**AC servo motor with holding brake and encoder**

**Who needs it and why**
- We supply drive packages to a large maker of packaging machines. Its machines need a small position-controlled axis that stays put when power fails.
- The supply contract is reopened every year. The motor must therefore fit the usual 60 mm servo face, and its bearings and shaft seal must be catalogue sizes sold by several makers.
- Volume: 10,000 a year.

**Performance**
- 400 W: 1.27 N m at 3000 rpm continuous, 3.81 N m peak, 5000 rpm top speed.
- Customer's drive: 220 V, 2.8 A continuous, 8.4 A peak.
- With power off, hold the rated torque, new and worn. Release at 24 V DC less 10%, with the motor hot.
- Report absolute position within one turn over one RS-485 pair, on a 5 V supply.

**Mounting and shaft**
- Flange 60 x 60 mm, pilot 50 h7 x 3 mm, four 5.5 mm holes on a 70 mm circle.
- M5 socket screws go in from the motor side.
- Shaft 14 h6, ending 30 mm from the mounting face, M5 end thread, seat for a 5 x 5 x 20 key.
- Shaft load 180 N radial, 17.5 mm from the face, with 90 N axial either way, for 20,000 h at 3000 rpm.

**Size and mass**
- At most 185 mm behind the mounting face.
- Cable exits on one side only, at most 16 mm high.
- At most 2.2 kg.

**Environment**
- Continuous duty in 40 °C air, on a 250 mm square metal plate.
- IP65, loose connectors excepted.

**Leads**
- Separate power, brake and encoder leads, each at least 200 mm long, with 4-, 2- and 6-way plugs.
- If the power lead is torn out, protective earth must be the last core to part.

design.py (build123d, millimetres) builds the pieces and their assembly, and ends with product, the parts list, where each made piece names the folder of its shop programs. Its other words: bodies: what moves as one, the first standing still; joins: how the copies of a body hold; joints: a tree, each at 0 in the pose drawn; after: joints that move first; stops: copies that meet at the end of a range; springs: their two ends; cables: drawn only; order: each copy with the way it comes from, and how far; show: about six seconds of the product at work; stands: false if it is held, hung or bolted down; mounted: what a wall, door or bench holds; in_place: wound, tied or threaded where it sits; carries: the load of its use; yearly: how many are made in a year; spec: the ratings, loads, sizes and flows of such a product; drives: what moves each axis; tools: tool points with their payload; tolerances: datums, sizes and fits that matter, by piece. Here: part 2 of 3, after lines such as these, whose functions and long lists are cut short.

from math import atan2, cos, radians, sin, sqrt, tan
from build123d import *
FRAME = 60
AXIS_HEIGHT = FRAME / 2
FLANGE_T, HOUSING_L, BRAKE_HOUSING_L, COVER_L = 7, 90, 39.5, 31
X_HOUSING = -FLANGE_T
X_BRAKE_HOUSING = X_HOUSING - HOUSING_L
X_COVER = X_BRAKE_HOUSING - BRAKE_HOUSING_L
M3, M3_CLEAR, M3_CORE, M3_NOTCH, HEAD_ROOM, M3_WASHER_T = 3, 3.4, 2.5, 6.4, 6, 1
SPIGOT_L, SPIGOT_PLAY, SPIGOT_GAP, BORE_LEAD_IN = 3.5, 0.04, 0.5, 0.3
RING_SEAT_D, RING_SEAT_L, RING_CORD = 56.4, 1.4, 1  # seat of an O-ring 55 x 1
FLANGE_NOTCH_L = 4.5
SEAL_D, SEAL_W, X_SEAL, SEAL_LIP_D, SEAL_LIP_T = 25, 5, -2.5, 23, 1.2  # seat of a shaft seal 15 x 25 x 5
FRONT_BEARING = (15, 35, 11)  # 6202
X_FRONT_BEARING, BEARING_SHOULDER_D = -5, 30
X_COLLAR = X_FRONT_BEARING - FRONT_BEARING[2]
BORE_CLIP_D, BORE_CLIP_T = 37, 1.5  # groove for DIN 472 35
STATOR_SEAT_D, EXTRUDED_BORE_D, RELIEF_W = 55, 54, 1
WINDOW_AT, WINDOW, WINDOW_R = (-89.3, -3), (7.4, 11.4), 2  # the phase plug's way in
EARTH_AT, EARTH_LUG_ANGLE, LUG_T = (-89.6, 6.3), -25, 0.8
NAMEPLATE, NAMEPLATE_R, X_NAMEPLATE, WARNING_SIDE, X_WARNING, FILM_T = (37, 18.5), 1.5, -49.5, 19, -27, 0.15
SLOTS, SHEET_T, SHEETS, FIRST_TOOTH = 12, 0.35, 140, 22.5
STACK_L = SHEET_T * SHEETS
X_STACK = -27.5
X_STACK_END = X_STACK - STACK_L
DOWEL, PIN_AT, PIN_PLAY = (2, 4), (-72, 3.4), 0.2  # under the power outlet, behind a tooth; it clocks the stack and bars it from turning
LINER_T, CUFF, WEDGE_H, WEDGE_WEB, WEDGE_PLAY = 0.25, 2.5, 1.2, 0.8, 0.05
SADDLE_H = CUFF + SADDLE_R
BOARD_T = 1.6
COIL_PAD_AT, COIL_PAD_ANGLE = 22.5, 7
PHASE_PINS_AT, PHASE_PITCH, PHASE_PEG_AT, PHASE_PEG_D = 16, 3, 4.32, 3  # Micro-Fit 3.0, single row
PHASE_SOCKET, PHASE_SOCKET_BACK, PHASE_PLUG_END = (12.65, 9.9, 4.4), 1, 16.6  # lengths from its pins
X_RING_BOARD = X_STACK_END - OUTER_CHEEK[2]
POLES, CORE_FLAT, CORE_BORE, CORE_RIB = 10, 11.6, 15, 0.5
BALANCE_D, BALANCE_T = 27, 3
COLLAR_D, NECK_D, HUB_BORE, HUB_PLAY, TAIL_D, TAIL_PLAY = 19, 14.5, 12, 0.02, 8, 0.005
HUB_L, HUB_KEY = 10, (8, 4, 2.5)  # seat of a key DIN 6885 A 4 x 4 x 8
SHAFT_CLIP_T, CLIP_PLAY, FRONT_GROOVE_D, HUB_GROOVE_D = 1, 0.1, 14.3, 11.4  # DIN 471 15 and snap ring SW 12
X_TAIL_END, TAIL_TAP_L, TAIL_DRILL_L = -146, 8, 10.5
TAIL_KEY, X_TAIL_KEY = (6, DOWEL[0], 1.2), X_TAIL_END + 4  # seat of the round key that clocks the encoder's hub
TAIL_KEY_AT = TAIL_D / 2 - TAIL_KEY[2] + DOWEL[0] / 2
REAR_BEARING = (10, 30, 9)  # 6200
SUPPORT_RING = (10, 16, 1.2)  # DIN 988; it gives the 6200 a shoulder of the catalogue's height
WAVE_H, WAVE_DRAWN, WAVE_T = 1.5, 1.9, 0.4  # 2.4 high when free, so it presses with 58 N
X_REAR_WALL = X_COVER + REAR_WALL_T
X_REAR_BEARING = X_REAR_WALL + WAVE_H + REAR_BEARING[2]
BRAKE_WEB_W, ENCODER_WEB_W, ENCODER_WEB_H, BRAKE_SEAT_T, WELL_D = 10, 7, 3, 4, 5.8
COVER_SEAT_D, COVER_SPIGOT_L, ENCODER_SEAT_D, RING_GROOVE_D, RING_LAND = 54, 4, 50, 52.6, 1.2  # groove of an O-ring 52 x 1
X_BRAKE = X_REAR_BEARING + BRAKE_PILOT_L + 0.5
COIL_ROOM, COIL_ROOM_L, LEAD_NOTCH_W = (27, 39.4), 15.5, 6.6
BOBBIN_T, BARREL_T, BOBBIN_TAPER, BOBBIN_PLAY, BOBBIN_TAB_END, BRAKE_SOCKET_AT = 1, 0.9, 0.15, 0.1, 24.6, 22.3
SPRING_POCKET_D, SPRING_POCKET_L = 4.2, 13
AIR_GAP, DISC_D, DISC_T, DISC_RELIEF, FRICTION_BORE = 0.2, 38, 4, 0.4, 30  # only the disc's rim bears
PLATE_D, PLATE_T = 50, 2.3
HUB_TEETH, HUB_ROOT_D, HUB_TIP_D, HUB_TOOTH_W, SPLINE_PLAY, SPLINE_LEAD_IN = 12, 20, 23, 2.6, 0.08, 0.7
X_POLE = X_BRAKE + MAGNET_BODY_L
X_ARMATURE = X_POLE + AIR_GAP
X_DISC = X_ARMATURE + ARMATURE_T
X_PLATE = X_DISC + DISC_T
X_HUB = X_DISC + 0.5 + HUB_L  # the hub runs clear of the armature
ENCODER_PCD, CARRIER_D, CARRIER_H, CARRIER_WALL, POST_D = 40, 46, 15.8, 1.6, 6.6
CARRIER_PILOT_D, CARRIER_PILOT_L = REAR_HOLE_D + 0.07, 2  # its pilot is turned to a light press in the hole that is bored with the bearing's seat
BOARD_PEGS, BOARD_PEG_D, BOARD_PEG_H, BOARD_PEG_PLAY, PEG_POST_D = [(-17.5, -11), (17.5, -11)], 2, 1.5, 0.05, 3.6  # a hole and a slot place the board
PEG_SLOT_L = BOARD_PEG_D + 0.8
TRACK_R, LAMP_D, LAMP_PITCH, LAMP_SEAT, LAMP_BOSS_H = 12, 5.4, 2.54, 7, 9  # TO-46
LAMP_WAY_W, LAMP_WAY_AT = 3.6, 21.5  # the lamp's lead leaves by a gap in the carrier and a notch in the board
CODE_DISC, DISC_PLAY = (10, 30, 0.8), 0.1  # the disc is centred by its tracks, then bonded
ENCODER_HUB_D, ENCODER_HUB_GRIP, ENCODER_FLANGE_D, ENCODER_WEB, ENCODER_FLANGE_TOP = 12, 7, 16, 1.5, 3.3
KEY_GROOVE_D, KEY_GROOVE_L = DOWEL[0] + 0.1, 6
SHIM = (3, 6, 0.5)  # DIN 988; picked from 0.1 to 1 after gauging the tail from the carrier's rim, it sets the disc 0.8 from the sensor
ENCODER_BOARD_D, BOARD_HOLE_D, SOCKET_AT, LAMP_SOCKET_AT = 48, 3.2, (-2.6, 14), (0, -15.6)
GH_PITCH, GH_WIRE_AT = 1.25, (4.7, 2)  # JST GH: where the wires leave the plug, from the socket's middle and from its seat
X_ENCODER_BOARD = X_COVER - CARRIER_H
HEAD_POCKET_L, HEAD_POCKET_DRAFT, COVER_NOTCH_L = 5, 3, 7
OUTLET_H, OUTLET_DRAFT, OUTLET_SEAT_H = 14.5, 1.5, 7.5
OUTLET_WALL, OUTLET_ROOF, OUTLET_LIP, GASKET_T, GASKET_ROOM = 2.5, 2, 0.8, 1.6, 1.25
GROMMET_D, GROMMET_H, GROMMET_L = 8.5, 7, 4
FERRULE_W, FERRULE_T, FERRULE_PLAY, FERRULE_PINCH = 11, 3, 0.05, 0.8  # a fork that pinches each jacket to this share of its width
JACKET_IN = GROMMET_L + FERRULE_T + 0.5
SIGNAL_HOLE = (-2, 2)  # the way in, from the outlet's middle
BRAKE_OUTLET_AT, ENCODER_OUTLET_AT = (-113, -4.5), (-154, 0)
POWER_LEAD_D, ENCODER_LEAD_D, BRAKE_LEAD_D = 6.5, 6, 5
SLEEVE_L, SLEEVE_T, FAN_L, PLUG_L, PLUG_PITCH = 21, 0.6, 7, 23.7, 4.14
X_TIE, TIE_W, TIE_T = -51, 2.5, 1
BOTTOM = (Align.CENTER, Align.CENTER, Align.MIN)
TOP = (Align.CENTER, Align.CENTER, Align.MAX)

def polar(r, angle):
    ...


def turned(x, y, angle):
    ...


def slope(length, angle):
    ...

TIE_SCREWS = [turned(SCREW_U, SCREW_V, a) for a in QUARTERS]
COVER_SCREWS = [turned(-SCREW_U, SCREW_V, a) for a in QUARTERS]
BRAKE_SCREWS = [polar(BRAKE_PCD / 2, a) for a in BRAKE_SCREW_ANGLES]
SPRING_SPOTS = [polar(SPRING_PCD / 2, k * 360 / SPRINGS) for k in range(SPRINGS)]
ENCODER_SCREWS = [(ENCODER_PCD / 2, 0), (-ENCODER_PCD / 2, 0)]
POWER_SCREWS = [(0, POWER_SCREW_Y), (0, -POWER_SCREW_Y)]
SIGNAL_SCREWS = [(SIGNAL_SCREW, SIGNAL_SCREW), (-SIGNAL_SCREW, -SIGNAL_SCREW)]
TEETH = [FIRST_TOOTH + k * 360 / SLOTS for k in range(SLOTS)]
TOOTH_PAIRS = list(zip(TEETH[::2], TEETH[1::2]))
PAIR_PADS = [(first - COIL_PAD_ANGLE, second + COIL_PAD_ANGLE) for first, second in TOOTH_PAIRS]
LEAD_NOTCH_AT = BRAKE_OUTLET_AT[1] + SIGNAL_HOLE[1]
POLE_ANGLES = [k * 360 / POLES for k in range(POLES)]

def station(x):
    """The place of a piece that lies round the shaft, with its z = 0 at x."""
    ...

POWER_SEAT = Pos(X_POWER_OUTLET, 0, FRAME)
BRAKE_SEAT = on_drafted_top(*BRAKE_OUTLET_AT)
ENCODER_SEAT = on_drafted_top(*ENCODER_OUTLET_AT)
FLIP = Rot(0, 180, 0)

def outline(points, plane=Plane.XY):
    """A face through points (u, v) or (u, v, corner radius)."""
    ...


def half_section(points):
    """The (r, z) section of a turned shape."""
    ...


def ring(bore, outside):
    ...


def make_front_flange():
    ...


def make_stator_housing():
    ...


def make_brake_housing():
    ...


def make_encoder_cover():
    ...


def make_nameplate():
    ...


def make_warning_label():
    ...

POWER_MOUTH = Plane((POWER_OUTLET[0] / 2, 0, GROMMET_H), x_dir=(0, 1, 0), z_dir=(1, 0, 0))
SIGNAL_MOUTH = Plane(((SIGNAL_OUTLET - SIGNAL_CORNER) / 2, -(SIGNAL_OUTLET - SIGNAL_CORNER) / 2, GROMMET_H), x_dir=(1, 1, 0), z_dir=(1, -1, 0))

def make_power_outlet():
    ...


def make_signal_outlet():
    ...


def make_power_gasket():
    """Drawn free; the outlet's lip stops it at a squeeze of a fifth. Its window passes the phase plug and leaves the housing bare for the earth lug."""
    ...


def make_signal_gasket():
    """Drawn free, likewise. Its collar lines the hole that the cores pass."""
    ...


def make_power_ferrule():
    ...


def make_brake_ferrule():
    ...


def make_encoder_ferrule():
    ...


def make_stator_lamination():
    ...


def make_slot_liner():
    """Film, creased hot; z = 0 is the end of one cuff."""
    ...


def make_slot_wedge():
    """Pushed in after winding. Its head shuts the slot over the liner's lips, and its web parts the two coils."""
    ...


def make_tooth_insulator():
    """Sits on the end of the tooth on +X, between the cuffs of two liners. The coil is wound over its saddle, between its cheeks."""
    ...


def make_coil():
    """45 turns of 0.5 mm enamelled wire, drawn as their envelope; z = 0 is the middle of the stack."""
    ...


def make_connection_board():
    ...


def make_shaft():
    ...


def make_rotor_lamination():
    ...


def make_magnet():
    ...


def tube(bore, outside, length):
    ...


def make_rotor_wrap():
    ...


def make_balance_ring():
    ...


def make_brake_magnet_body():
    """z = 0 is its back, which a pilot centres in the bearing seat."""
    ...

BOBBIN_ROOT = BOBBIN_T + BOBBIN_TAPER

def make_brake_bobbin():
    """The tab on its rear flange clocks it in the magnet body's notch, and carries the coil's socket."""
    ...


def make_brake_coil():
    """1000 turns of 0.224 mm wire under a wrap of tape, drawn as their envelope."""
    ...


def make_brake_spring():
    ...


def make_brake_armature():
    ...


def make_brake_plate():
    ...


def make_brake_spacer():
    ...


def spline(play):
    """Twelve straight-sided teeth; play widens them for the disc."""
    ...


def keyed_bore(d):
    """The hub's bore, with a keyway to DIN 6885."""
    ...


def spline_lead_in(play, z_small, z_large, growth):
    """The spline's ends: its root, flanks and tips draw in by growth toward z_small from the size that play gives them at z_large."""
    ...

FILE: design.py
def spline_points():
    """The hub's teeth are pointed at the rear, where the disc goes on; the points stand on a land for the press's punch."""
    return spline_lead_in(-0.2, 0, SPLINE_LEAD_IN, SPLINE_LEAD_IN)


def make_brake_hub():
    with BuildPart() as hub:
        with BuildSketch(Plane.XY.offset(SPLINE_LEAD_IN)):
            add(spline(0))
        extrude(amount=HUB_L - SPLINE_LEAD_IN)
        add(spline_points())
        extrude(keyed_bore(HUB_BORE), HUB_L, mode=Mode.SUBTRACT)
    return hub.part


def make_friction_disc():
    with BuildPart() as disc:
        Cone(DISC_D / 2, DISC_D / 2 - slope(DISC_T, 1), DISC_T, align=BOTTOM)
        Cone(FRICTION_BORE / 2, FRICTION_BORE / 2 - DISC_RELIEF, DISC_RELIEF, align=BOTTOM, mode=Mode.SUBTRACT)
        extrude(spline(SPLINE_PLAY), DISC_T, taper=-0.6, mode=Mode.SUBTRACT)
        add(spline_lead_in(SPLINE_LEAD_IN, DISC_T - SPLINE_LEAD_IN, DISC_T, SPLINE_LEAD_IN), mode=Mode.SUBTRACT)
    return disc.part


# ---------------------------------------------------------------- Encoder: z points to the rear


def make_encoder_carrier():
    r, w, lean = CARRIER_D / 2, CARRIER_WALL, slope(CARRIER_H, 1)
    pilot, end, c = CARRIER_PILOT_D / 2, -CARRIER_PILOT_L, BORE_LEAD_IN
    with BuildPart() as carrier:
        revolve(half_section([(pilot - w, end), (pilot - c, end), (pilot, end + c), (pilot, 0), (r, 0), (r - lean, CARRIER_H), (r - w, CARRIER_H),
                              (r - w - lean, w, 0.8), (pilot - w + 0.1, w)]), Axis.Z)
        with Locations(*ENCODER_SCREWS):
            Cone(POST_D / 2 + lean, POST_D / 2, CARRIER_H, align=BOTTOM)
        with Locations(*BOARD_PEGS):
            Cone(PEG_POST_D / 2 + lean, PEG_POST_D / 2, CARRIER_H, align=BOTTOM)
            with Locations((0, 0, CARRIER_H)):
                Cylinder(BOARD_PEG_D / 2, BOARD_PEG_H, align=BOTTOM)
        chamfer(carrier.edges().group_by(Axis.Z)[-1], BORE_LEAD_IN)
        # The lamp's nest, open outward for its leads
        with Locations((0, -TRACK_R, w)):
            Cone(LAMP_D / 2 + 1.5, LAMP_D / 2 + 1.3, LAMP_BOSS_H - w, align=BOTTOM)
        with BuildSketch(Plane.XY.offset(w)):
            with Locations((0, -r)):
                SlotCenterToCenter(2 * (r - TRACK_R), LAMP_WAY_W, rotation=90)
        extrude(amount=CARRIER_H, taper=-0.6, mode=Mode.SUBTRACT)
        with Locations((0, -TRACK_R, LAMP_SEAT)):
            Cylinder(LAMP_D / 2 + 0.1, LAMP_BOSS_H, align=BOTTOM, mode=Mode.SUBTRACT)
        with Locations(*ENCODER_SCREWS):
            Cone(M3_CLEAR / 2 - 0.1, M3_CLEAR / 2 + 0.07, CARRIER_H, align=BOTTOM, mode=Mode.SUBTRACT)
    return carrier.part


ENCODER_HUB_TOP = ENCODER_FLANGE_TOP + CODE_DISC[2] + 0.2


def make_encoder_hub():
    """z = 0 bears on the shim at the end of the shaft's tail; a groove in the bore takes the round key."""
    grip, seat, c = -ENCODER_HUB_GRIP, CODE_DISC[0] / 2 - DISC_PLAY, BORE_LEAD_IN
    with BuildPart() as hub:
        revolve(half_section([(M3_CLEAR / 2, 0), (TAIL_D / 2, 0), (TAIL_D / 2, grip + c), (TAIL_D / 2 + c, grip), (ENCODER_HUB_D / 2, grip),
                              (ENCODER_HUB_D / 2, ENCODER_FLANGE_TOP - ENCODER_WEB), (ENCODER_FLANGE_D / 2, ENCODER_FLANGE_TOP - ENCODER_WEB), (ENCODER_FLANGE_D / 2, ENCODER_FLANGE_TOP),
                              (seat, ENCODER_FLANGE_TOP), (seat, ENCODER_HUB_TOP - c), (seat - c, ENCODER_HUB_TOP), (HEAD_ROOM / 2, ENCODER_HUB_TOP), (HEAD_ROOM / 2, ENCODER_WEB),
                              (M3_CLEAR / 2, ENCODER_WEB)]), Axis.Z)
        with Locations((0, -TAIL_KEY_AT, grip)):
            Cylinder(KEY_GROOVE_D / 2, KEY_GROOVE_L, align=BOTTOM, mode=Mode.SUBTRACT)
    return hub.part


def make_code_disc():
    return tube(*CODE_DISC)


def make_encoder_board():
    with BuildPart() as board:
        with BuildSketch():
            Circle(ENCODER_BOARD_D / 2)
            with Locations((0, -ENCODER_BOARD_D / 2)):
                SlotOverall(2 * (ENCODER_BOARD_D / 2 - LAMP_WAY_AT), LAMP_WAY_W, rotation=90, mode=Mode.SUBTRACT)
            with Locations(BOARD_PEGS[0]):
                Circle((BOARD_PEG_D + BOARD_PEG_PLAY) / 2, mode=Mode.SUBTRACT)
            with Locations(BOARD_PEGS[1]):
                SlotOverall(PEG_SLOT_L, BOARD_PEG_D + BOARD_PEG_PLAY, mode=Mode.SUBTRACT)
        extrude(amount=BOARD_T)
        with Locations(*ENCODER_SCREWS):
            Hole(BOARD_HOLE_D / 2)
    return board.part


def make_encoder_lamp():
    """A TO-46 can, whose lens makes the light parallel."""
    with BuildPart() as lamp:
        revolve(half_section([(0, 0), (LAMP_D / 2, 0), (LAMP_D / 2, 0.4), (2.35, 0.4), (2.35, 3.6), (1.9, 3.6), (1.9, 5, 1.3), (0, 5)]), Axis.Z)
        with GridLocations(LAMP_PITCH, 0, 2, 1):
            Cylinder(0.22, 4, align=TOP)
    return lamp.part


def make_encoder_sensor():
    with BuildPart() as chip:
        Box(5, 5, 0.9, align=TOP)
    return chip.part


# ---------------------------------------------------------------- Connectors inside: z up from the seat, the mouth along +Y


def gh_socket(ways):
    """JST GH, side entry, with a groove for its plug's key."""
    span = GH_PITCH * (ways - 1)
    with BuildPart() as socket:
        Box(span + 4.5, 4.05, 4.25, align=BOTTOM)
        with Locations((0, 1, 0.5)):
            Box(span + 2.6, 4.05, 3.1, align=BOTTOM, mode=Mode.SUBTRACT)
            with Locations((span / 2, 0, 3)):
                Box(0.9, 4.05, 0.4, align=BOTTOM, mode=Mode.SUBTRACT)
    return socket.part


def gh_plug(ways):
    span = GH_PITCH * (ways - 1)
    with BuildPart() as plug:
        with Locations((0, 1.83, 0.55)):
            Box(span + 2.5, 5.7, 3, align=BOTTOM)
            with Locations((span / 2, 0, 2.9)):
                Box(0.8, 5.7, 0.4, align=BOTTOM)
    return plug.part


PHASE_MOUTH, PHASE_TOWER_L = PHASE_SOCKET[1] - PHASE_SOCKET_BACK, 6.3
BEHIND = (Align.CENTER, Align.MIN, Align.MIN)


def phase_towers(play):
    """The three keyed towers of the Micro-Fit plug, seen along Y."""
    h, key = 1.2 + play, 0.6
    with BuildSketch(Plane.XZ.offset(-PHASE_MOUTH)) as towers:
        with Locations((0, PHASE_SOCKET[2] / 2)), GridLocations(PHASE_PITCH, 0, 3, 1):
            add(outline([(-h, h), (-h, key - h), (key - h, -h), (h - key, -h), (h, key - h), (h, h)]))
    return towers.sketch


def make_phase_socket():
    """Micro-Fit 3.0, right angle, with its peg and the ramp for its plug's latch; its middle pin is the origin."""
    with BuildPart() as socket:
        with Locations((0, -PHASE_SOCKET_BACK)):
            Box(*PHASE_SOCKET, align=BEHIND)
        with Locations((0, PHASE_PEG_AT)):
            Cylinder(PHASE_PEG_D / 2 - 0.05, BOARD_T, align=TOP)
        extrude(phase_towers(0.03), PHASE_TOWER_L + 0.2, dir=(0, -1, 0), mode=Mode.SUBTRACT)
        extrude(outline([(PHASE_MOUTH - 2, PHASE_SOCKET[2]), (PHASE_MOUTH, PHASE_SOCKET[2]), (PHASE_MOUTH - 2, PHASE_SOCKET[2] + 0.6)], Plane.YZ), 0.7, both=True)
    return socket.part


def make_phase_plug():
    top = PHASE_SOCKET[2]
    with BuildPart() as plug:
        with Locations((0, PHASE_MOUTH, 0.2)):
            Box(9.85, PHASE_PLUG_END - PHASE_MOUTH, top - 0.4, align=BEHIND)
        extrude(phase_towers(0), PHASE_TOWER_L, dir=(0, -1, 0))
        arm = [(PHASE_MOUTH + 2, top - 0.3), (PHASE_MOUTH + 3.5, top - 0.3), (PHASE_MOUTH + 3.5, top + 0.7), (PHASE_PLUG_END, top + 0.7), (PHASE_PLUG_END, top + 1.6),
               (PHASE_MOUTH - 3, top + 1.6), (PHASE_MOUTH - 3, top + 0.7), (PHASE_MOUTH + 2, top + 0.7)]
        extrude(outline(arm, Plane.YZ), 1.7, both=True)
    return plug.part


# ---------------------------------------------------------------- Standard parts


def cap_screw(length):
    """ISO 4762 M3."""
    with BuildPart() as screw:
        revolve(half_section([(0, 3), (2.5, 3), (2.75, 2.7), (2.75, 0), (M3 / 2, 0), (M3 / 2, 0.35 - length), (1.15, -length), (0, -length)]), Axis.Z)
        with BuildSketch(Plane.XY.offset(3)):
            RegularPolygon(1.25, 6, major_radius=False)
        extrude(amount=-1.65, mode=Mode.SUBTRACT)
    return screw.part


def button_screw(length):
    """ISO 7380 M3."""
    with BuildPart() as screw:
        revolve(half_section([(0, 1.65), (1.3, 1.65), (2.3, 1.05), (2.85, 0.25), (2.85, 0), (M3 / 2, 0), (M3 / 2, 0.35 - length), (1.15, -length), (0, -length)]), Axis.Z)
        with BuildSketch(Plane.XY.offset(1.65)):
            RegularPolygon(1, 6, major_radius=False)
        extrude(amount=-1, mode=Mode.SUBTRACT)
    return screw.part


def make_spring_washer():
    return tube(3.1, 5.6, M3_WASHER_T)


def make_support_ring():
    bore, outside, thickness = SUPPORT_RING
    return tube(bore + 0.1, outside, thickness)


def make_dowel():
    """ISO 2338."""
    with BuildPart() as pin:
        Cylinder(DOWEL[0] / 2, DOWEL[1], align=BOTTOM)
        chamfer(pin.edges().filter_by(GeomType.CIRCLE), 0.2)
    return pin.part


def bearing_inner(bore, outside, width):
    with BuildPart() as inner:
        extrude(ring(bore, bore + 6.4), width)
        chamfer(inner.edges().filter_by(GeomType.CIRCLE).group_by(SortBy.RADIUS)[0], 0.6)
    return inner.part


def bearing_outer(bore, outside, width):
    """The outer ring, with the balls and both seals."""
    r, lip, land, c = outside / 2, bore / 2 + 3.3, outside / 2 - 2.8, 0.6
    with BuildPart() as outer:
        revolve(half_section([(lip, 0.4), (land, 0.4), (land, 0), (r - c, 0), (r, c), (r, width - c), (r - c, width), (land, width), (land, width - 0.4), (lip, width - 0.4)]), Axis.Z)
    return outer.part


def circlip(groove, thickness, band, lug):
    """DIN 471 on a shaft; DIN 472 in a bore if band and lug are negative."""
    r, side = groove / 2, 1 if band > 0 else -1
    with BuildPart() as clip:
        with BuildSketch():
            add(ring(*sorted((groove, groove + 2 * band))))
            eyes = [turned(0, r + lug / 2, way * 160 / (r + lug / 2) * 0.9) for way in (1, -1)]
            with Locations(*eyes):
                Circle(abs(lug) / 2 - 0.05)
                Circle(0.75, mode=Mode.SUBTRACT)
            with Locations((0, r + side)):
                Rectangle(1.2, 8, mode=Mode.SUBTRACT)
        extrude(amount=thickness)
    return clip.part


def make_hub_circlip():
    """A snap ring without lugs, so that the armature can reach in over the inner pole."""
    with BuildPart() as clip:
        with BuildSketch():
            add(ring(HUB_GROOVE_D, HUB_GROOVE_D + 2.6))
            with Locations((0, HUB_GROOVE_D / 2)):
                Rectangle(2, 5, mode=Mode.SUBTRACT)
        extrude(amount=SHAFT_CLIP_T)
    return clip.part


def make_wave_washer():
    """Three waves, drawn higher than its seat, so that it presses on the outer ring."""
    rise = (WAVE_DRAWN - WAVE_T) / 2
    crest = lambda r: Edge.make_spline([(*polar(r, a), rise * (1 + cos(radians(3 * a)))) for a in range(0, 360, 15)], periodic=True)
    with BuildPart() as washer:
        add(Solid.extrude(Face.make_surface_from_curves(crest(12.3), crest(14.7)), (0, 0, WAVE_T)))
    return washer.part


def make_shaft_seal():
    """Its closed side is outward, at the top."""
    r, lip = SEAL_D / 2 + 0.1, FRONT_BEARING[0] / 2 - 0.15
    with BuildPart() as seal:
        revolve(half_section([(r - 1.3, 0), (r - 0.4, 0), (r, 0.6), (r, SEAL_W, 0.4), (10.9, SEAL_W), (10.5, SEAL_W - 1), (9.6, SEAL_W - 1), (9.2, SEAL_W - 0.2), (lip + 0.1, SEAL_W - 0.2),
                              (8.3, SEAL_W - 1.6), (lip, 1.2), (8.2, 0.3), (9.4, 0.3), (9.4, SEAL_W - 2.2), (r - 1.3, SEAL_W - 2.2)]), Axis.Z)
    return seal.part


def o_ring(inside, outside):
    """Drawn in the middle of its gland, which squeezes it from both sides."""
    with BuildPart() as seal:
        Torus((inside + outside) / 4, RING_CORD / 2)
    return seal.part


def make_hub_key():
    with BuildPart() as key:
        with BuildSketch():
            SlotOverall(*HUB_KEY[:2])
        extrude(amount=HUB_KEY[1])
    return key.part


def make_earth_lug():
    with BuildPart() as lug:
        with BuildSketch():
            Circle(2.75)
            Rectangle(5, 2.6, align=(Align.MIN, Align.CENTER))
            Circle(1.6, mode=Mode.SUBTRACT)
        extrude(amount=LUG_T)
        with BuildSketch(Plane.YZ.offset(3.6)):
            with Locations((0, 1.4)):
                Circle(1.35)
                Circle(0.8, mode=Mode.SUBTRACT)
        extrude(amount=3)
    return lug.part


def grommet(bore):
    """Pushed in from inside, and drawn tight on its lead; z = 0 is the outlet's outer face."""
    r, wall, grip = GROMMET_D / 2 + 0.15, OUTLET_WALL + 0.3, bore / 2 - 0.15
    with BuildPart() as bush:
        revolve(half_section([(grip, 0), (r - 0.3, 0), (r, -0.4), (r, -wall), (r + 0.6, -wall), (r + 0.6, -GROMMET_L), (grip, -GROMMET_L)]), Axis.Z)
    return bush.part


def sleeve(bore):
    return tube(bore, bore + 2 * SLEEVE_T, SLEEVE_L)


def lead_plug(columns, rows):
    """A miniature nylon plug with a keyed tower for each contact and a latch; the lead enters at z = 0."""
    w, h, body = columns * PLUG_PITCH + 1.5, rows * PLUG_PITCH + 1.5, 13
    with BuildPart() as plug:
        with BuildSketch():
            RectangleRounded(w, h, 0.6)
        extrude(amount=body)
        with BuildSketch(Plane.XY.offset(body)):
            with GridLocations(PLUG_PITCH, PLUG_PITCH, columns, rows):
                add(outline([(-1.75, -1.75), (1.75, -1.75), (1.75, 0.9), (0.9, 1.75), (-1.75, 1.75)]))
                Circle(1.1, mode=Mode.SUBTRACT)
        extrude(amount=PLUG_L - body)
        y = h / 2
        extrude(outline([(y - 0.1, 9), (y + 1.4, 9), (y + 1.4, 3), (y + 2.6, 3), (y + 2.6, 19), (y + 1.6, 19), (y + 0.6, 17), (y + 1.4, 17), (y + 1.4, 11), (y - 0.1, 11)], Plane.YZ), 1.7, both=True)
    return plug.part


def make_cable_tie():
    """Drawn tight round the six strands of the looped leads."""
    strands = sorted(((y, z - FRAME) for (x, y, z), _ in POWER_LOOP + ENCODER_LOOP + BRAKE_LOOP if x == X_TIE), key=lambda p: atan2(p[1] - 14, p[0] + 2))
    hug, head = POWER_LEAD_D / 2, max(strands, key=lambda p: p[1])
    with BuildPart() as tie:
        with BuildSketch():
            offset(outline(strands), hug + TIE_T)
            offset(outline(strands), hug, mode=Mode.SUBTRACT)
        extrude(amount=TIE_W / 2, both=True)
        with Locations((head[0], head[1] + hug)):
            Box(4.5, 3, 4.6, align=(Align.CENTER, Align.MIN, Align.CENTER))
    return tie.part


# ---------------------------------------------------------------- Leads: points along each, with the way it runs there


def spot(place, point, way):
    """A point and a direction that are given on a placed piece."""
    start = (place * Pos(*point)).position
    return tuple(start), tuple((place * Pos(*(Vector(point) + Vector(way)))).position - start)


POWER_GROMMET = POWER_SEAT * POWER_MOUTH.location
BRAKE_GROMMET = BRAKE_SEAT * SIGNAL_MOUTH.location
ENCODER_GROMMET = ENCODER_SEAT * SIGNAL_MOUTH.location


def lead_end(at, way):
    """The place of a lead's sleeve and plug, with x level."""
    return Plane(at, x_dir=(way[1], -way[0], 0), z_dir=way).location


POWER_END = lead_end((-66, -14, 78), (-0.9, -0.35, 0.15))
ENCODER_END = lead_end((-76.5, -14.5, 88), (-0.85, -0.45, 0.3))
BRAKE_END = lead_end((-68, -3, 83.5), (-0.95, -0.2, 0.2))
POWER_PLUG, BRAKE_PLUG, ENCODER_PLUG = (end * Pos(0, 0, SLEEVE_L + FAN_L) * Rot(0, 0, a) for end, a in ((POWER_END, 90), (BRAKE_END, 180), (ENCODER_END, 180)))
POWER_LOOP = [
    ((-51, 3.5, 69.5), (0.9, 0.35, 0.2)), ((-23.5, 17, 72), (0.9, 0.45, -0.05)), ((7.5, 25.5, 67.5), (0.95, -0.1, -0.25)),
    ((21.5, 18.5, 63), (0.65, -0.7, -0.3)), ((27.5, 4, 59), (0, -1, -0.15)), ((22.5, -10, 58.5), (-0.6, -0.8, 0.05)),
    ((-11.5, -18.5, 66), (-0.95, 0.2, 0.15)), ((-51, -8.5, 71.5), (-0.9, -0.15, 0.4))]
ENCODER_LOOP = [
    ((-132, -14.5, 73), (0.85, -0.05, 0.55)), ((-113, -8, 83), (0.9, 0.35, 0.2)), ((-85, -2, 80.5), (0.95, 0.15, -0.2)),
    ((-51, 4, 77), (1, 0.1, 0)), ((-26.5, 7, 75.5), (0.95, 0.3, -0.15)), ((3, 16.5, 68), (1, -0.1, -0.15)),
    ((18.5, 7, 67.5), (0.55, -0.85, 0.05)), ((20.5, -13, 70), (-0.4, -0.9, 0.15)), ((12, -22, 72), (-0.85, -0.5, 0.15)),
    ((-25.5, -16, 75), (-0.9, 0.45, 0.05)), ((-51, -6.5, 78), (-0.95, 0.05, 0.25))]
BRAKE_LOOP = [
    ((-94, -19, 67.5), (0.95, -0.3, 0.1)), ((-71.5, -17, 70), (0.9, 0.45, 0)), ((-51, -3.5, 68), (0.95, 0.3, -0.05)),
    ((-12, -12.5, 67.5), (0.95, -0.25, -0.1)), ((12, -9, 62.5), (0.7, 0.7, -0.15)), ((17, 7, 61.5), (-0.15, 1, 0)),
    ((3, 22, 62.5), (-0.95, 0.25, 0.05)), ((-42, 0, 72.5), (-0.75, -0.25, 0.6)), ((-51, -1, 79.5), (-0.9, -0.05, 0.5))]
FRONT, REAR, UP, DOWN = (1, 0, 0), (-1, 0, 0), (0, 0, 1), (0, 0, -1)


def cable(d, finish, points):
    return {"d": d, "finish": finish, "through": [["frame", list(p), list(way)] for p, way in points]}


def jacket(d, mouth, loop, end):
    return cable(d, "black rubber", [spot(mouth, (0, 0, -JACKET_IN), UP), spot(mouth, (0, 0, 0.5), UP), *loop, spot(end, (0, 0, 0), UP), spot(end, (0, 0, SLEEVE_L), UP)])


def on_ring(x, r, angle):
    y, z = polar(r, angle)
    return x, y, AXIS_HEIGHT + z


EARTH_LUG = Pos(*EARTH_AT, FRAME) * Rot(0, 0, EARTH_LUG_ANGLE)
RING_BOARD = station(X_RING_BOARD) * FLIP
PHASE_SOCKET_SEAT = RING_BOARD * Pos(-WINDOW_AT[1], PHASE_PINS_AT, BOARD_T)
BOBBIN = station(X_POLE - COIL_ROOM_L)
BRAKE_SOCKET = BOBBIN * Pos(LEAD_NOTCH_AT, BRAKE_SOCKET_AT, BOBBIN_T)
ENCODER_BOARD = station(X_ENCODER_BOARD) * FLIP
SOCKET = ENCODER_BOARD * Pos(*SOCKET_AT, BOARD_T)
LAMP_SOCKET = ENCODER_BOARD * Pos(*LAMP_SOCKET_AT, BOARD_T) * Rot(0, 0, 180)
CARRIER = station(X_COVER) * FLIP
LAMP = CARRIER * Pos(0, -TRACK_R, LAMP_SEAT)


def phase_core(colour, offset, way):
    """From the power lead's jacket, in an arch under the outlet's roof, into its way of the phase plug."""
    end = spot(PHASE_SOCKET_SEAT, (PHASE_PITCH * (way - 1), PHASE_PLUG_END, PHASE_SOCKET[2] / 2), (0, -1, 0))
    (x, y, z), _ = end
    crown = (x + 5, 0.65 * y + 0.2 * offset[0], FRAME + GROMMET_H + 2.4 + offset[1])
    return cable(POWER_CORE_D, colour, [spot(POWER_GROMMET, (*offset, -JACKET_IN), DOWN), (crown, (-1, 0.07 * y, 0)), ((x, y, z + 0.5), DOWN), end])


def earth_core(colour, offset):
    """It lies in a full loop and is twice as long as the phases: its lug is screwed on with the outlet held aside, and it is the last core to come taut."""
    loop = [((-0.5, 3.2, 4.8), (-1, 0.5, -0.1)), ((-6.5, 6.2, 4.4), (-1, 0.2, 0)), ((-11, 4.8, 8), (0, -0.55, 1)), ((-6.5, 2.4, 11.6), FRONT), ((0.5, 3, 11.4), (1, 0.1, -0.05)),
            ((5.3, 2.8, 6.4), DOWN)]
    return cable(POWER_CORE_D, colour, [spot(POWER_GROMMET, (*offset, -JACKET_IN), DOWN), *[spot(POWER_SEAT, *p) for p in loop], spot(EARTH_LUG, (6.6, 0, 1.4), REAR)])


def gh_way(socket, ways, way):
    """Where a wire enters a JST GH plug."""
    return spot(socket, (GH_PITCH * ((ways - 1) / 2 - way), *GH_WIRE_AT), (0, -1, 0))


def brake_core(colour, offset, way):
    """It lies in a loop in the outlet, so that its plug goes in with the outlet held aside."""
    side = offset[0] / abs(offset[0])
    loop = [((2.1 * side, -1.9, -13.6), DOWN), ((1.2 * side, 1.3, -16.8), (0, 1, 0)), ((0.9 * side, 4.5, -13.6), UP), ((0.6 * side, 1.3, -10.4), (0, -1, 0))]
    return cable(BRAKE_CORE_D, colour, [spot(BRAKE_GROMMET, (*offset, -JACKET_IN), DOWN), *[spot(BRAKE_GROMMET, *p) for p in loop], gh_way(BRAKE_SOCKET, 2, way)])


def lamp_core(colour, way):
    """From the lamp's pin, up the gap in the carrier and through the board's notch, into its plug."""
    side, y = 2 * way - 1, -LAMP_WAY_AT - 1
    return cable(0.6, colour, [spot(LAMP, (side * LAMP_PITCH / 2, -0.2, -3.5), (0, -1, 0)), spot(CARRIER, (side, y + 3, LAMP_SEAT - 3.5), (0, -1, 0)), spot(CARRIER, (side * 0.8, y, LAMP_SEAT), UP),
                               spot(CARRIER, (side * GH_PITCH / 2, y, CARRIER_H + BOARD_T), UP), gh_way(LAMP_SOCKET, 2, way)])


def signal_core(d, colour, seat, mouth, offset, below):
    """From a signal lead's jacket, down through the casting."""
    u, v = offset
    hole = Vector(*SIGNAL_HOLE, 0) + Vector(1, 1, 0) * u / sqrt(2) + Vector(-1, 1, 0) * v / sqrt(2)
    return cable(d, colour, [spot(mouth, (u, v, -JACKET_IN), DOWN), spot(seat, (hole.X, hole.Y, 1), DOWN), *below])


def service_loop(u, v):
    """Slack behind the encoder board, so that the cover draws off before the plug is pulled."""
    x, y = X_ENCODER_BOARD - 9 + v, SIGNAL_HOLE[1] + u
    return [((ENCODER_OUTLET_AT[0] + SIGNAL_HOLE[0] + v, y, FRAME - 4), DOWN), ((x, y, AXIS_HEIGHT + 17), DOWN), ((x, y, AXIS_HEIGHT), DOWN),
            ((x, -6, AXIS_HEIGHT - 8 - u), (0, -1, 0)), ((x + 1, -14 - u, AXIS_HEIGHT), UP), ((x + 5, -10 - u, AXIS_HEIGHT + 16), (0, 0.3, 1)), ((x + 5, -4, AXIS_HEIGHT + 22.5 + u), (0, 1, 0))]


def plug_core(d, colour, plug, offset, contact):
    """From the jacket's outer end into one contact of its plug."""
    return cable(d, colour, [spot(plug, (*offset, -FAN_L), UP), spot(plug, (contact[0] * PLUG_PITCH, contact[1] * PLUG_PITCH, 0), UP)])


# Each core's colour, and its place in the jacket
POWER_CORES = [("red plastic", (1.1, 1.1)), ("white plastic", (-1.1, 1.1)), ("black plastic", (-1.1, -1.1)), ("#9acd32 plastic", (1.1, -1.1))]  # U, V, W, earth
BRAKE_CORES = [("blue plastic", (-0.8, 0)), ("brown plastic", (0.8, 0))]
ENCODER_CORES = [("red plastic", (0.8, 0.8)), ("black plastic", (0.8, -0.8)), ("blue plastic", (-0.8, 0.8)), ("white plastic", (-0.8, -0.8)),
                 ("green plastic", (0, 0))]  # 5 V, return, data pair, and the sleeved drain wire of the lead's screen
ENCODER_CONTACTS = [(1, 0.5), (1, -0.5), (-1, 0.5), (-1, -0.5), (0, 0.5)]
POWER_CORE_D, BRAKE_CORE_D, ENCODER_CORE_D = 1.4, 1, 0.8

def cables():
    leads = [jacket(POWER_LEAD_D, POWER_GROMMET, POWER_LOOP, POWER_END), jacket(ENCODER_LEAD_D, ENCODER_GROMMET, ENCODER_LOOP, ENCODER_END),
             jacket(BRAKE_LEAD_D, BRAKE_GROMMET, BRAKE_LOOP, BRAKE_END)]
    fans = [*[plug_core(POWER_CORE_D, colour, POWER_PLUG, (u, v), (u / 2.2, v / 2.2)) for colour, (u, v) in POWER_CORES],
            *[plug_core(BRAKE_CORE_D, colour, BRAKE_PLUG, (u, v), (u / 1.6, 0)) for colour, (u, v) in BRAKE_CORES],
            *[plug_core(ENCODER_CORE_D, colour, ENCODER_PLUG, offset, contact) for (colour, offset), contact in zip(ENCODER_CORES, ENCODER_CONTACTS)]]
    phases = [phase_core(colour, offset, way) for way, (colour, offset) in enumerate(POWER_CORES[:3])]
    x_ends = X_STACK_END - SADDLE_H - 1
    coil_ends = [cable(0.5, "copper", [(on_ring(x, COIL_PAD_AT, a), REAR) for x in (x_ends, X_RING_BOARD)]) for pads in PAIR_PADS for a in pads]
    crossovers = [cable(0.5, "copper", [(on_ring(x_ends, COIL_PAD_AT, a), (0, *polar(1, a + 90))) for a in (first + COIL_PAD_ANGLE, second - COIL_PAD_ANGLE)]) for first, second in TOOTH_PAIRS]
    brake = [brake_core(colour, offset, 1 - way) for way, (colour, offset) in enumerate(BRAKE_CORES)]
    brake_ends = [cable(0.3, "copper", [spot(BRAKE_SOCKET, (u, y, 0.5), (0, 1, 0)) for y in (-3.2, -2)]) for u in (GH_PITCH / 2, -GH_PITCH / 2)]
    encoder = [signal_core(ENCODER_CORE_D, colour, ENCODER_SEAT, ENCODER_GROMMET, offset, [*service_loop(*offset), gh_way(SOCKET, len(ENCODER_CORES), way)])
               for way, (colour, offset) in enumerate(ENCODER_CORES)]
    lamp = [lamp_core(colour, way) for way, colour in enumerate(("black plastic", "red plastic"))]
    return [*leads, *fans, *phases, earth_core(*POWER_CORES[3]), *coil_ends, *crossovers, *brake, *brake_ends, *encoder, *lamp]


if __name__ == "__main__":
    stator_sheet, rotor_sheet, insulator, liner, coil, magnet = make_stator_lamination(), make_rotor_lamination(), make_tooth_insulator(), make_slot_liner(), make_coil(), make_magnet()
    balance_ring, spring, spacer, washer, housing_ring = make_balance_ring(), make_brake_spring(), make_brake_spacer(), make_spring_washer(), o_ring(STATOR_SEAT_D, RING_SEAT_D)
    signal_outlet, signal_gasket, wedge, small_socket, small_plug = make_signal_outlet(), make_signal_gasket(), make_slot_wedge(), gh_socket(2), gh_plug(2)
    screw = {length: cap_screw(length) for length in (12, 25, 30, 50)}
    plate_screw = button_screw(16)
    sheets = [station(X_STACK_END + k * SHEET_T) for k in range(SHEETS)]
    flange_seats = [station(-FLANGE_NOTCH_L) * Pos(*p) for p in TIE_SCREWS]
    tie_seats = [station(X_COVER) * Pos(*p) * FLIP for p in TIE_SCREWS]
    cover_seats = [station(X_COVER - COVER_L + COVER_NOTCH_L) * Pos(*p) * FLIP for p in COVER_SCREWS]
    outlet_seats = [seat * Pos(*p, OUTLET_SEAT_H) for seat, spots in ((POWER_SEAT, POWER_SCREWS), (BRAKE_SEAT, SIGNAL_SCREWS), (ENCODER_SEAT, SIGNAL_SCREWS)) for p in spots]
    over_washer, hub_place = Pos(0, 0, M3_WASHER_T), station(X_TAIL_END - SHIM[2]) * FLIP
    behind_grommet = Pos(0, 0, -GROMMET_L - FERRULE_T)
    plate_seats = [station(X_PLATE + PLATE_T) * Pos(*p) for p in BRAKE_SCREWS]
    brake_seats = [station(X_BRAKE - BRAKE_SEAT_T) * Pos(*p) * FLIP for p in BRAKE_SCREWS]
    board_seats = [ENCODER_BOARD * Pos(*p, BOARD_T) for p in ENCODER_SCREWS]
    hub_seat, earth_seat = hub_place * Pos(0, 0, ENCODER_WEB), EARTH_LUG * Pos(0, 0, LUG_T)
    assembly = Compound(children=[
        station(0) * make_front_flange(),  # Front flange-1
        station(X_HOUSING) * make_stator_housing(),  # Stator housing-1
        station(X_BRAKE_HOUSING) * make_brake_housing(),  # Brake housing-1
        station(X_COVER) * make_encoder_cover(),  # Encoder cover-1
        *[seat * washer for seat in flange_seats + tie_seats + cover_seats + plate_seats + brake_seats + [hub_seat] + board_seats + [earth_seat]],  # Spring washer
        *[seat * over_washer * screw[12] for seat in flange_seats],  # Flange screw
        *[seat * over_washer * screw[50] for seat in tie_seats],  # Housing screw
        *[seat * over_washer * screw[30] for seat in cover_seats],  # Cover screw
        *[station(x) * housing_ring for x in (X_HOUSING - RING_SEAT_L / 2, X_BRAKE_HOUSING + RING_SEAT_L / 2)],  # Housing O-ring
        station(X_COVER - RING_LAND - RING_SEAT_L / 2) * o_ring(RING_GROOVE_D, COVER_SEAT_D),  # Cover O-ring-1
        Location((X_NAMEPLATE, FRAME / 2, AXIS_HEIGHT), (-90, 0, 0)) * make_nameplate(),  # Nameplate-1
        Pos(X_WARNING, -1, FRAME) * make_warning_label(),  # Warning label-1

        *[place * stator_sheet for place in sheets],  # Stator lamination
        Pos(*PIN_AT, FRAME - DOWEL[1]) * make_dowel(),  # Stator pin-1
        *[station(X_STACK_END - CUFF) * Rot(0, 0, a) * liner for a in TEETH],  # Slot liner
        *[station(X_STACK_END - CUFF) * Rot(0, 0, a) * wedge for a in TEETH],  # Slot wedge
        *[station(x) * Rot(0, 0, a) * Rot(flip, 0, 0) * insulator for x, flip in ((X_STACK, 0), (X_STACK_END, 180)) for a in TEETH],  # Tooth insulator
        *[station(X_STACK - STACK_L / 2) * Rot(0, 0, a) * coil for a in TEETH],  # Stator coil
        RING_BOARD * make_connection_board(),  # Connection board-1
        PHASE_SOCKET_SEAT * make_phase_socket(),  # Phase socket-1
        PHASE_SOCKET_SEAT * make_phase_plug(),  # Phase plug-1

        station(0) * make_shaft(),  # Shaft-1
        *[place * rotor_sheet for place in sheets],  # Rotor lamination
        *[station(X_STACK_END) * Rot(0, 0, a) * magnet for a in POLE_ANGLES],  # Rotor magnet
        station(X_STACK_END) * make_rotor_wrap(),  # Rotor wrap-1
        *[station(x) * balance_ring for x in (X_STACK, X_STACK_END - BALANCE_T)],  # Balance ring
        station(X_COLLAR) * bearing_inner(*FRONT_BEARING),  # Front bearing inner ring-1
        station(X_COLLAR) * bearing_outer(*FRONT_BEARING),  # Front bearing outer ring-1
        station(X_COLLAR - BORE_CLIP_T) * circlip(BORE_CLIP_D, BORE_CLIP_T, -3, -5.4),  # Bore circlip-1
        station(X_FRONT_BEARING) * circlip(FRONT_GROOVE_D, SHAFT_CLIP_T, 2, 3.5),  # Bearing circlip-1
        station(X_SEAL) * make_shaft_seal(),  # Shaft seal-1
        station(X_REAR_BEARING) * make_support_ring(),  # Support ring-1
        station(X_REAR_WALL + WAVE_H) * bearing_inner(*REAR_BEARING),  # Rear bearing inner ring-1
        station(X_REAR_WALL + WAVE_H) * bearing_outer(*REAR_BEARING),  # Rear bearing outer ring-1
        station(X_REAR_WALL - (WAVE_DRAWN - WAVE_H) / 2) * make_wave_washer(),  # Wave washer-1

        Location((X_HUB - HUB_L / 2, 0, AXIS_HEIGHT - HUB_BORE / 2 + HUB_KEY[2]), (180, 0, 0)) * make_hub_key(),  # Hub key-1
        station(X_HUB - HUB_L) * make_brake_hub(),  # Brake hub-1
        station(X_HUB - HUB_L - SHAFT_CLIP_T) * make_hub_circlip(),  # Hub circlip-1
        station(X_BRAKE) * make_brake_magnet_body(),  # Brake magnet body-1
        BOBBIN * make_brake_bobbin(),  # Brake bobbin-1
        BOBBIN * Pos(0, 0, BOBBIN_ROOT) * make_brake_coil(),  # Brake coil-1
        BRAKE_SOCKET * small_socket,  # Coil socket-1
        BRAKE_SOCKET * small_plug,  # Coil plug-1
        *[station(X_POLE - SPRING_POCKET_L) * Pos(*p) * spring for p in SPRING_SPOTS],  # Brake spring
        station(X_ARMATURE) * make_brake_armature(),  # Brake armature-1
        station(X_DISC) * make_friction_disc(),  # Friction disc-1
        *[station(X_POLE) * Pos(*p) * spacer for p in BRAKE_SCREWS],  # Brake spacer
        station(X_PLATE) * make_brake_plate(),  # Brake plate-1
        *[seat * over_washer * plate_screw for seat in plate_seats],  # Plate screw
        *[seat * over_washer * screw[12] for seat in brake_seats],  # Brake screw

        CARRIER * make_encoder_carrier(),  # Encoder carrier-1
        LAMP * make_encoder_lamp(),  # Encoder lamp-1
        station(X_TAIL_KEY - DOWEL[1] / 2) * Pos(0, -TAIL_KEY_AT) * make_dowel(),  # Tail key-1
        station(X_TAIL_END) * FLIP * tube(SHIM[0] + 0.1, *SHIM[1:]),  # Encoder shim-1
        hub_place * make_encoder_hub(),  # Encoder hub-1
        hub_place * Pos(0, 0, ENCODER_FLANGE_TOP) * make_code_disc(),  # Code disc-1
        hub_seat * over_washer * button_screw(8),  # Hub screw-1
        ENCODER_BOARD * make_encoder_board(),  # Encoder board-1
        ENCODER_BOARD * Pos(0, -TRACK_R) * make_encoder_sensor(),  # Encoder sensor-1
        SOCKET * gh_socket(len(ENCODER_CORES)),  # Encoder socket-1
        SOCKET * gh_plug(len(ENCODER_CORES)),  # Board plug-1
        LAMP_SOCKET * small_socket,  # Lamp socket-1
        LAMP_SOCKET * small_plug,  # Lamp plug-1
        *[seat * over_washer * screw[25] for seat in board_seats],  # Encoder screw

        EARTH_LUG * make_earth_lug(),  # Earth lug-1
        earth_seat * over_washer * button_screw(6),  # Earth screw-1
        POWER_SEAT * make_power_gasket(),  # Power gasket-1
        POWER_SEAT * make_power_outlet(),  # Power outlet-1
        *[seat * signal_gasket for seat in (BRAKE_SEAT, ENCODER_SEAT)],  # Signal gasket
        *[seat * signal_outlet for seat in (BRAKE_SEAT, ENCODER_SEAT)],  # Signal outlet
        *[seat * screw[12] for seat in outlet_seats],  # Outlet screw
        POWER_GROMMET * grommet(POWER_LEAD_D),  # Power grommet-1
        BRAKE_GROMMET * grommet(BRAKE_LEAD_D),  # Brake grommet-1
        ENCODER_GROMMET * grommet(ENCODER_LEAD_D),  # Encoder grommet-1
        POWER_GROMMET * behind_grommet * make_power_ferrule(),  # Power ferrule-1
        BRAKE_GROMMET * behind_grommet * make_brake_ferrule(),  # Brake ferrule-1
        ENCODER_GROMMET * behind_grommet * make_encoder_ferrule(),  # Encoder ferrule-1
        POWER_END * sleeve(POWER_LEAD_D),  # Power sleeve-1
        BRAKE_END * sleeve(BRAKE_LEAD_D),  # Brake sleeve-1
        ENCODER_END * sleeve(ENCODER_LEAD_D),  # Encoder sleeve-1
        POWER_PLUG * lead_plug(2, 2),  # Power plug-1
        BRAKE_PLUG * lead_plug(2, 1),  # Brake plug-1
        ENCODER_PLUG * lead_plug(3, 2),  # Encoder plug-1
        station(X_TIE) * Pos(0, FRAME / 2) * make_cable_tie(),  # Cable tie-1
    ])


def copies(name, count, first=1):
    return [f"{name}-{k}" for k in range(first, first + count)]


def made(folder, material, finish, **more):
    return {"folder": folder, "material": material, "finish": finish, **more}


def bought(name, material, finish, grams, **more):
    return {"bought": name, "material": material, "finish": finish, "grams": grams, **more}


def round_fit(d, z, size, **more):
    """A round face at z, with its band about the size as drawn."""
    return {"at": [d / 2, 0, z], "size": size, **more}


def end_face(d, z):
    """A face that sets a bearing, a circlip or the brake along the axis."""
    return {"at": [d / 2, 0, z], "place": 0.05}


def put(names, way, travel):
    return {"put": [names] if isinstance(names, str) else names, "from": list(way), "travel": travel}


def screwed(name, way, travel):
    """Each screw of this name goes in with its captive washer."""
    return [step for screw in copies(name, LOCKED_SCREWS[name])
            for step in ({"group": f"{screw} with washer", "steps": [{"put": [WASHER_OF[screw]]}, put(screw, way, travel)]}, put(f"@{screw} with washer", way, travel))]


def axis_way(place, sign=1):
    return spot(place, (0, 0, 0), (0, 0, sign))[1]


def stacked(names, way):
    return [{"put": names[:1]}, *[put(name, way, 5) for name in names[1:]]]


STATOR_SHEETS, ROTOR_SHEETS = copies("Stator lamination", SHEETS), copies("Rotor lamination", SHEETS)
LINERS, WEDGES, COILS, MAGNETS = copies("Slot liner", SLOTS), copies("Slot wedge", SLOTS), copies("Stator coil", SLOTS), copies("Rotor magnet", POLES)
FRONT_CAPS, REAR_CAPS = copies("Tooth insulator", SLOTS), copies("Tooth insulator", SLOTS, SLOTS + 1)
LOCKED_SCREWS = {"Flange screw": 4, "Housing screw": 4, "Cover screw": 4, "Plate screw": 3, "Brake screw": 3, "Hub screw": 1, "Encoder screw": 2, "Earth screw": 1}
WASHER_OF = {screw: f"Spring washer-{k}" for k, screw in enumerate((s for name, count in LOCKED_SCREWS.items() for s in copies(name, count)), 1)}
BLACK, BLACK_SCREW = "black paint", "blackened steel"
MIDDLE = [0, 0, AXIS_HEIGHT]

product = {
    "name": "AC servo motor, 60 mm frame, 400 W, with holding brake and encoder",
    "yearly": 10000,
    "pieces": {
        "Front flange": made("front_flange", "aluminium A380", BLACK),  # its mounting face is masked and stays bright
        "Stator housing": made("stator_housing", "aluminium 6063-T6", BLACK),
        "Brake housing": made("brake_housing", "aluminium A380", BLACK),
        "Encoder cover": made("encoder_cover", "aluminium A380", BLACK),
        "Power outlet": made("power_outlet", "PBT-GF30 V0", "black plastic"),
        "Signal outlet": made("signal_outlet", "PBT-GF30 V0", "black plastic"),
        "Power gasket": made("power_gasket", "rubber NBR", "black rubber"),
        "Signal gasket": made("signal_gasket", "rubber NBR", "black rubber"),
        "Power ferrule": made("power_ferrule", "PBT-GF30 V0", "black plastic"),
        "Brake ferrule": made("brake_ferrule", "PBT-GF30 V0", "black plastic"),
        "Encoder ferrule": made("encoder_ferrule", "PBT-GF30 V0", "black plastic"),
        "Nameplate": made("nameplate", "PET", "white plastic"),
        "Warning label": made("warning_label", "PET", "yellow plastic"),
        "Stator lamination": made("stator_lamination", "electrical steel M270-35A", "steel"),
        "Slot liner": made("slot_liner", "PET", "white plastic"),  # polyester film faced with aramid paper (NMN), class F
        "Slot wedge": made("slot_wedge", "PET", "white plastic"),
        "Tooth insulator": made("tooth_insulator", "PA6-GF30 V0", "#e8dfc0 plastic"),
        "Connection board": made("connection_board", "FR4", "green plastic"),
        "Shaft": made("shaft", "steel C45", "steel"),
        "Rotor lamination": made("rotor_lamination", "electrical steel M270-35A", "steel"),
        "Balance ring": made("balance_ring", "brass C260", "brass"),
        "Brake magnet body": made("brake_magnet_body", "sintered steel", "blackened steel"),  # carbon-free iron powder
        "Brake bobbin": made("brake_bobbin", "PBT-GF30 V0", "black plastic"),
        "Brake spring": made("brake_spring", "spring steel", "steel"),
        "Brake armature": made("brake_armature", "steel DC01", "blackened steel"),
        "Brake plate": made("brake_plate", "steel DC01", "blackened steel"),
        "Brake spacer": made("brake_spacer", "cold-heading steel C10C", "steel"),
        "Friction disc": made("friction_disc", "bakelite", "#5a4630 plastic"),  # a resin-bonded brake lining with a static friction of 0.35 or more on dry steel
        "Brake hub": made("brake_hub", "sintered steel", "steel"),
        "Encoder carrier": made("encoder_carrier", "PBT-GF30", "black plastic"),
        "Encoder hub": made("encoder_hub", "aluminium 6061-T6", "aluminium"),
        "Encoder board": made("encoder_board", "FR4", "green plastic"),
        "Stator coil": bought("enamelled copper wire 0.5 mm, class F: coil of 45 turns", "copper", "copper", 10),
        "Brake coil": bought("enamelled copper wire 0.224 mm, class F: taped brake coil of 1000 turns, 24 V 12 W", "copper", "copper", 38),
        "Rotor magnet": bought("NdFeB magnet N45SH, loaf 49 x 7 x 2.8", "NdFeB", "nickel", 6.9),
        "Rotor wrap": bought("glass-fibre banding tape with epoxy, 0.2 mm", "glass fibre", "#d8c890 plastic", 1.7),
        "Front bearing inner ring": {"bought": "BEARING 6202"},
        "Front bearing outer ring": {"bought": "BEARING 6202"},
        "Rear bearing inner ring": {"bought": "BEARING 6200"},
        "Rear bearing outer ring": {"bought": "BEARING 6200"},
        "Support ring": bought("support ring DIN 988 S 10 x 16 x 1.2", "spring steel", "steel", 1.1),
        "Stator pin": {"bought": "ISO2338 2x4"},
        "Tail key": {"bought": "ISO2338 2x4"},
        "Encoder shim": bought("shim ring DIN 988 3 x 6 x 0.5", "spring steel", "steel", 0.1),
        "Wave washer": bought("wave spring washer for a 6200 bearing, 29.4 x 24.6 x 0.4, 2.4 high", "spring steel", "blackened steel", 0.6, flexible=True),
        "Bore circlip": bought("circlip DIN 472 35 x 1.5", "spring steel", "blackened steel", 3.5, flexible=True),
        "Bearing circlip": bought("circlip DIN 471 15 x 1", "spring steel", "blackened steel", 0.7, flexible=True),
        "Hub circlip": bought("snap ring SW 12 x 1, a circlip without lugs", "spring steel", "blackened steel", 0.4, flexible=True),
        "Shaft seal": bought("radial shaft seal TC 15 x 25 x 5, NBR", "rubber NBR", "black rubber", 3),
        "Housing O-ring": {"bought": "ORING 55x1"},
        "Cover O-ring": {"bought": "ORING 52x1"},
        "Hub key": bought("parallel key DIN 6885 A 4 x 4 x 8", "steel C45", "steel", 0.9),
        "Spring washer": bought("spring washer DIN 7980 M3, captive on its screw", "spring steel", BLACK_SCREW, 0.1),  # sold on its screw as one; both drawn plain
        "Flange screw": {"bought": "ISO4762 M3x12", "finish": BLACK_SCREW},
        "Housing screw": {"bought": "ISO4762 M3x50", "finish": BLACK_SCREW},
        "Cover screw": {"bought": "ISO4762 M3x30", "finish": BLACK_SCREW},
        "Outlet screw": {"bought": "ISO4762 M3x12", "finish": BLACK_SCREW},
        "Brake screw": {"bought": "ISO4762 M3x12"},
        "Plate screw": {"bought": "ISO7380 M3x16"},
        "Hub screw": {"bought": "ISO7380 M3x8"},
        "Encoder screw": {"bought": "ISO4762 M3x25"},
        "Earth screw": {"bought": "ISO7380 M3x6"},
        "Earth lug": bought("ring terminal M3 for 0.5 mm2, protective earth", "copper", "tin", 0.2),
        "Code disc": bought("glass encoder code disc 30 x 10 x 0.8, nonius tracks", "glass", "clear", 1.3),
        "Encoder lamp": bought("infrared encoder LED with collimating lens, TO-46, 850 nm, 1.4 V 20 mA, to 125 C", "steel", "nickel", 0.3),
        "Encoder sensor": bought("optical encoder sensor, phased array, QFN 5 x 5, 3.3 V, to 125 C", "epoxy", "black plastic", 0.1),  # the encoder maker's own chip
        # The connectors inside run as hot as the motor; their housings are high-temperature nylon or LCP
        "Encoder socket": bought("side-entry socket of JST GH pattern, 5 ways, 1 A, to 125 C", "PA6-GF30 V0", "#efe8d8 plastic", 0.2),
        "Board plug": bought("plug of JST GH pattern, 5 ways, 1 A, to 125 C", "PA6-GF30 V0", "white plastic", 0.1),
        "Lamp socket": bought("side-entry socket of JST GH pattern, 2 ways, 1 A, to 125 C", "PA6-GF30 V0", "#efe8d8 plastic", 0.1),
        "Lamp plug": bought("plug of JST GH pattern, 2 ways, 1 A, to 125 C", "PA6-GF30 V0", "white plastic", 0.1),
        "Coil socket": bought("side-entry socket of JST GH pattern, 2 ways, 1 A, to 125 C", "PA6-GF30 V0", "#efe8d8 plastic", 0.1),
        "Coil plug": bought("plug of JST GH pattern, 2 ways, 1 A, to 125 C", "PA6-GF30 V0", "white plastic", 0.1),
        "Phase socket": bought("Micro-Fit 3.0 right-angle socket, 3 ways, 600 V 8.5 A, to 125 C", "PA6-GF30 V0", "black plastic", 0.8),
        "Phase plug": bought("Micro-Fit 3.0 plug, 3 ways, 600 V 8.5 A, to 125 C", "PA6-GF30 V0", "black plastic", 0.7),
        "Power grommet": bought("cable grommet 8.5 x 6.5, NBR", "rubber NBR", "black rubber", 0.2),
        "Brake grommet": bought("cable grommet 8.5 x 5, NBR", "rubber NBR", "black rubber", 0.3),
        "Encoder grommet": bought("cable grommet 8.5 x 6, NBR", "rubber NBR", "black rubber", 0.2),
        "Power sleeve": bought("heat-shrink sleeve, shrunk to 6.5", "LDPE", "black plastic", 0.3),
        "Brake sleeve": bought("heat-shrink sleeve, shrunk to 5", "LDPE", "black plastic", 0.2),
        "Encoder sleeve": bought("heat-shrink sleeve, shrunk to 6", "LDPE", "black plastic", 0.3),
        "Power plug": bought("Mini-Universal MATE-N-LOK plug, 4 ways, 600 V 9 A", "PA6", "white plastic", 2.5),
        "Brake plug": bought("Mini-Universal MATE-N-LOK plug, 2 ways, 600 V 9 A", "PA6", "white plastic", 1.4),
        "Encoder plug": bought("Mini-Universal MATE-N-LOK plug, 6 ways", "PA6", "white plastic", 3.4),
        "Cable tie": bought("cable tie 2.5 x 100", "PA6", "white plastic", 0.3),
    },
    "bodies": {
        "frame": ["Stator housing-1"],
        "rotor": ["Shaft-1", *ROTOR_SHEETS, *MAGNETS, "Rotor wrap-1", *copies("Balance ring", 2), "Front bearing inner ring-1", "Rear bearing inner ring-1", "Support ring-1", "Bearing circlip-1",
                  "Hub key-1", "Brake hub-1", "Hub circlip-1", "Friction disc-1", "Tail key-1", "Encoder shim-1", "Encoder hub-1", "Code disc-1", "Hub screw-1", WASHER_OF["Hub screw-1"]],
        "armature": ["Brake armature-1"],
    },
    "joins": [
        # Both stacks are bonded by their varnish, then shrunk or pressed in place
        *[[a, b, "glue"] for stack in (STATOR_SHEETS, ROTOR_SHEETS) for a, b in zip(stack, stack[1:])],
        *[[sheet, "Stator housing-1", "press"] for sheet in STATOR_SHEETS[round(RELIEF_W / SHEET_T):]],
        *[[piece, "Shaft-1", "press"] for piece in ROTOR_SHEETS + copies("Balance ring", 2)],
        # The impregnating resin bonds the winding
        *[[cap, STATOR_SHEETS[-1], "glue"] for cap in FRONT_CAPS],
        *[[cap, STATOR_SHEETS[0], "glue"] for cap in REAR_CAPS],
        *[[coil, piece, "glue"] for pieces in (FRONT_CAPS, REAR_CAPS, LINERS) for coil, piece in zip(COILS, pieces)],
        *[[wedge, liner, "glue"] for wedge, liner in zip(WEDGES, LINERS)],
        *[["Connection board-1", cap, "glue"] for cap in REAR_CAPS],
        ["Phase socket-1", "Connection board-1", "solder"],
        ["Stator pin-1", "Stator housing-1", "press"],
        # Each magnet is also bonded to the core, on 314 mm2 spread over all its laminations; that bond and the core's ribs carry the torque
        *[[magnet, "Rotor wrap-1", "glue"] for magnet in MAGNETS],
        # Thread sealant locks the outlets' screws, and shuts their holes, which run through to the inside
        *[[f"Outlet screw-{k}", housing, "glue"] for k, housing in enumerate(["Stator housing-1"] * 2 + ["Brake housing-1"] * 2 + ["Encoder cover-1"] * 2, 1)],
        # The front bearing's outer ring has a light K7 fit, drawn at its nominal size; the rear one slides in H7
        ["Front bearing inner ring-1", "Shaft-1", "press"], ["Rear bearing inner ring-1", "Shaft-1", "press"],
        ["Front bearing outer ring-1", "Front flange-1", "press"], ["Shaft seal-1", "Front flange-1", "press"],
        ["Bore circlip-1", "Front flange-1", "snap"], ["Bearing circlip-1", "Shaft-1", "snap"], ["Hub circlip-1", "Shaft-1", "snap"],
        # The wound bobbin is potted in its groove, with the coil's ends soldered to the socket's tails
        ["Brake coil-1", "Brake bobbin-1", "glue"], ["Coil socket-1", "Brake bobbin-1", "glue"], ["Brake bobbin-1", "Brake magnet body-1", "glue"],
        ["Encoder carrier-1", "Brake housing-1", "press"],
        ["Code disc-1", "Encoder hub-1", "glue"], ["Encoder lamp-1", "Encoder carrier-1", "glue"],
        ["Encoder sensor-1", "Encoder board-1", "solder"], ["Encoder socket-1", "Encoder board-1", "solder"], ["Lamp socket-1", "Encoder board-1", "solder"],
        # Each plug also has its maker's latch
        ["Board plug-1", "Encoder socket-1", "press"], *[[f"{name} plug-1", f"{name} socket-1", "press"] for name in ("Lamp", "Coil", "Phase")],
        ["Nameplate-1", "Stator housing-1", "glue"], ["Warning label-1", "Stator housing-1", "glue"],
        ["Power grommet-1", "Power outlet-1", "press"], ["Brake grommet-1", "Signal outlet-1", "press"], ["Encoder grommet-1", "Signal outlet-2", "press"],
    ],
    # The brake coil draws the armature back and the springs return it; it is switched, and no controlled axis
    "joints": [
        {"name": "brake release", "type": "slide", "on": "frame", "moves": "armature", "at": [X_ARMATURE, 0, AXIS_HEIGHT], "axis": REAR, "range": [0, AIR_GAP]},
        {"name": "shaft", "type": "hinge", "on": "frame", "moves": "rotor", "at": MIDDLE, "axis": FRONT, "after": {"brake release": AIR_GAP}},
    ],
    "stops": [{"joint": "brake release", "at": 0, "between": ["Brake armature-1", "Friction disc-1"]},
              {"joint": "brake release", "at": AIR_GAP, "between": ["Brake armature-1", "Brake magnet body-1"]}],
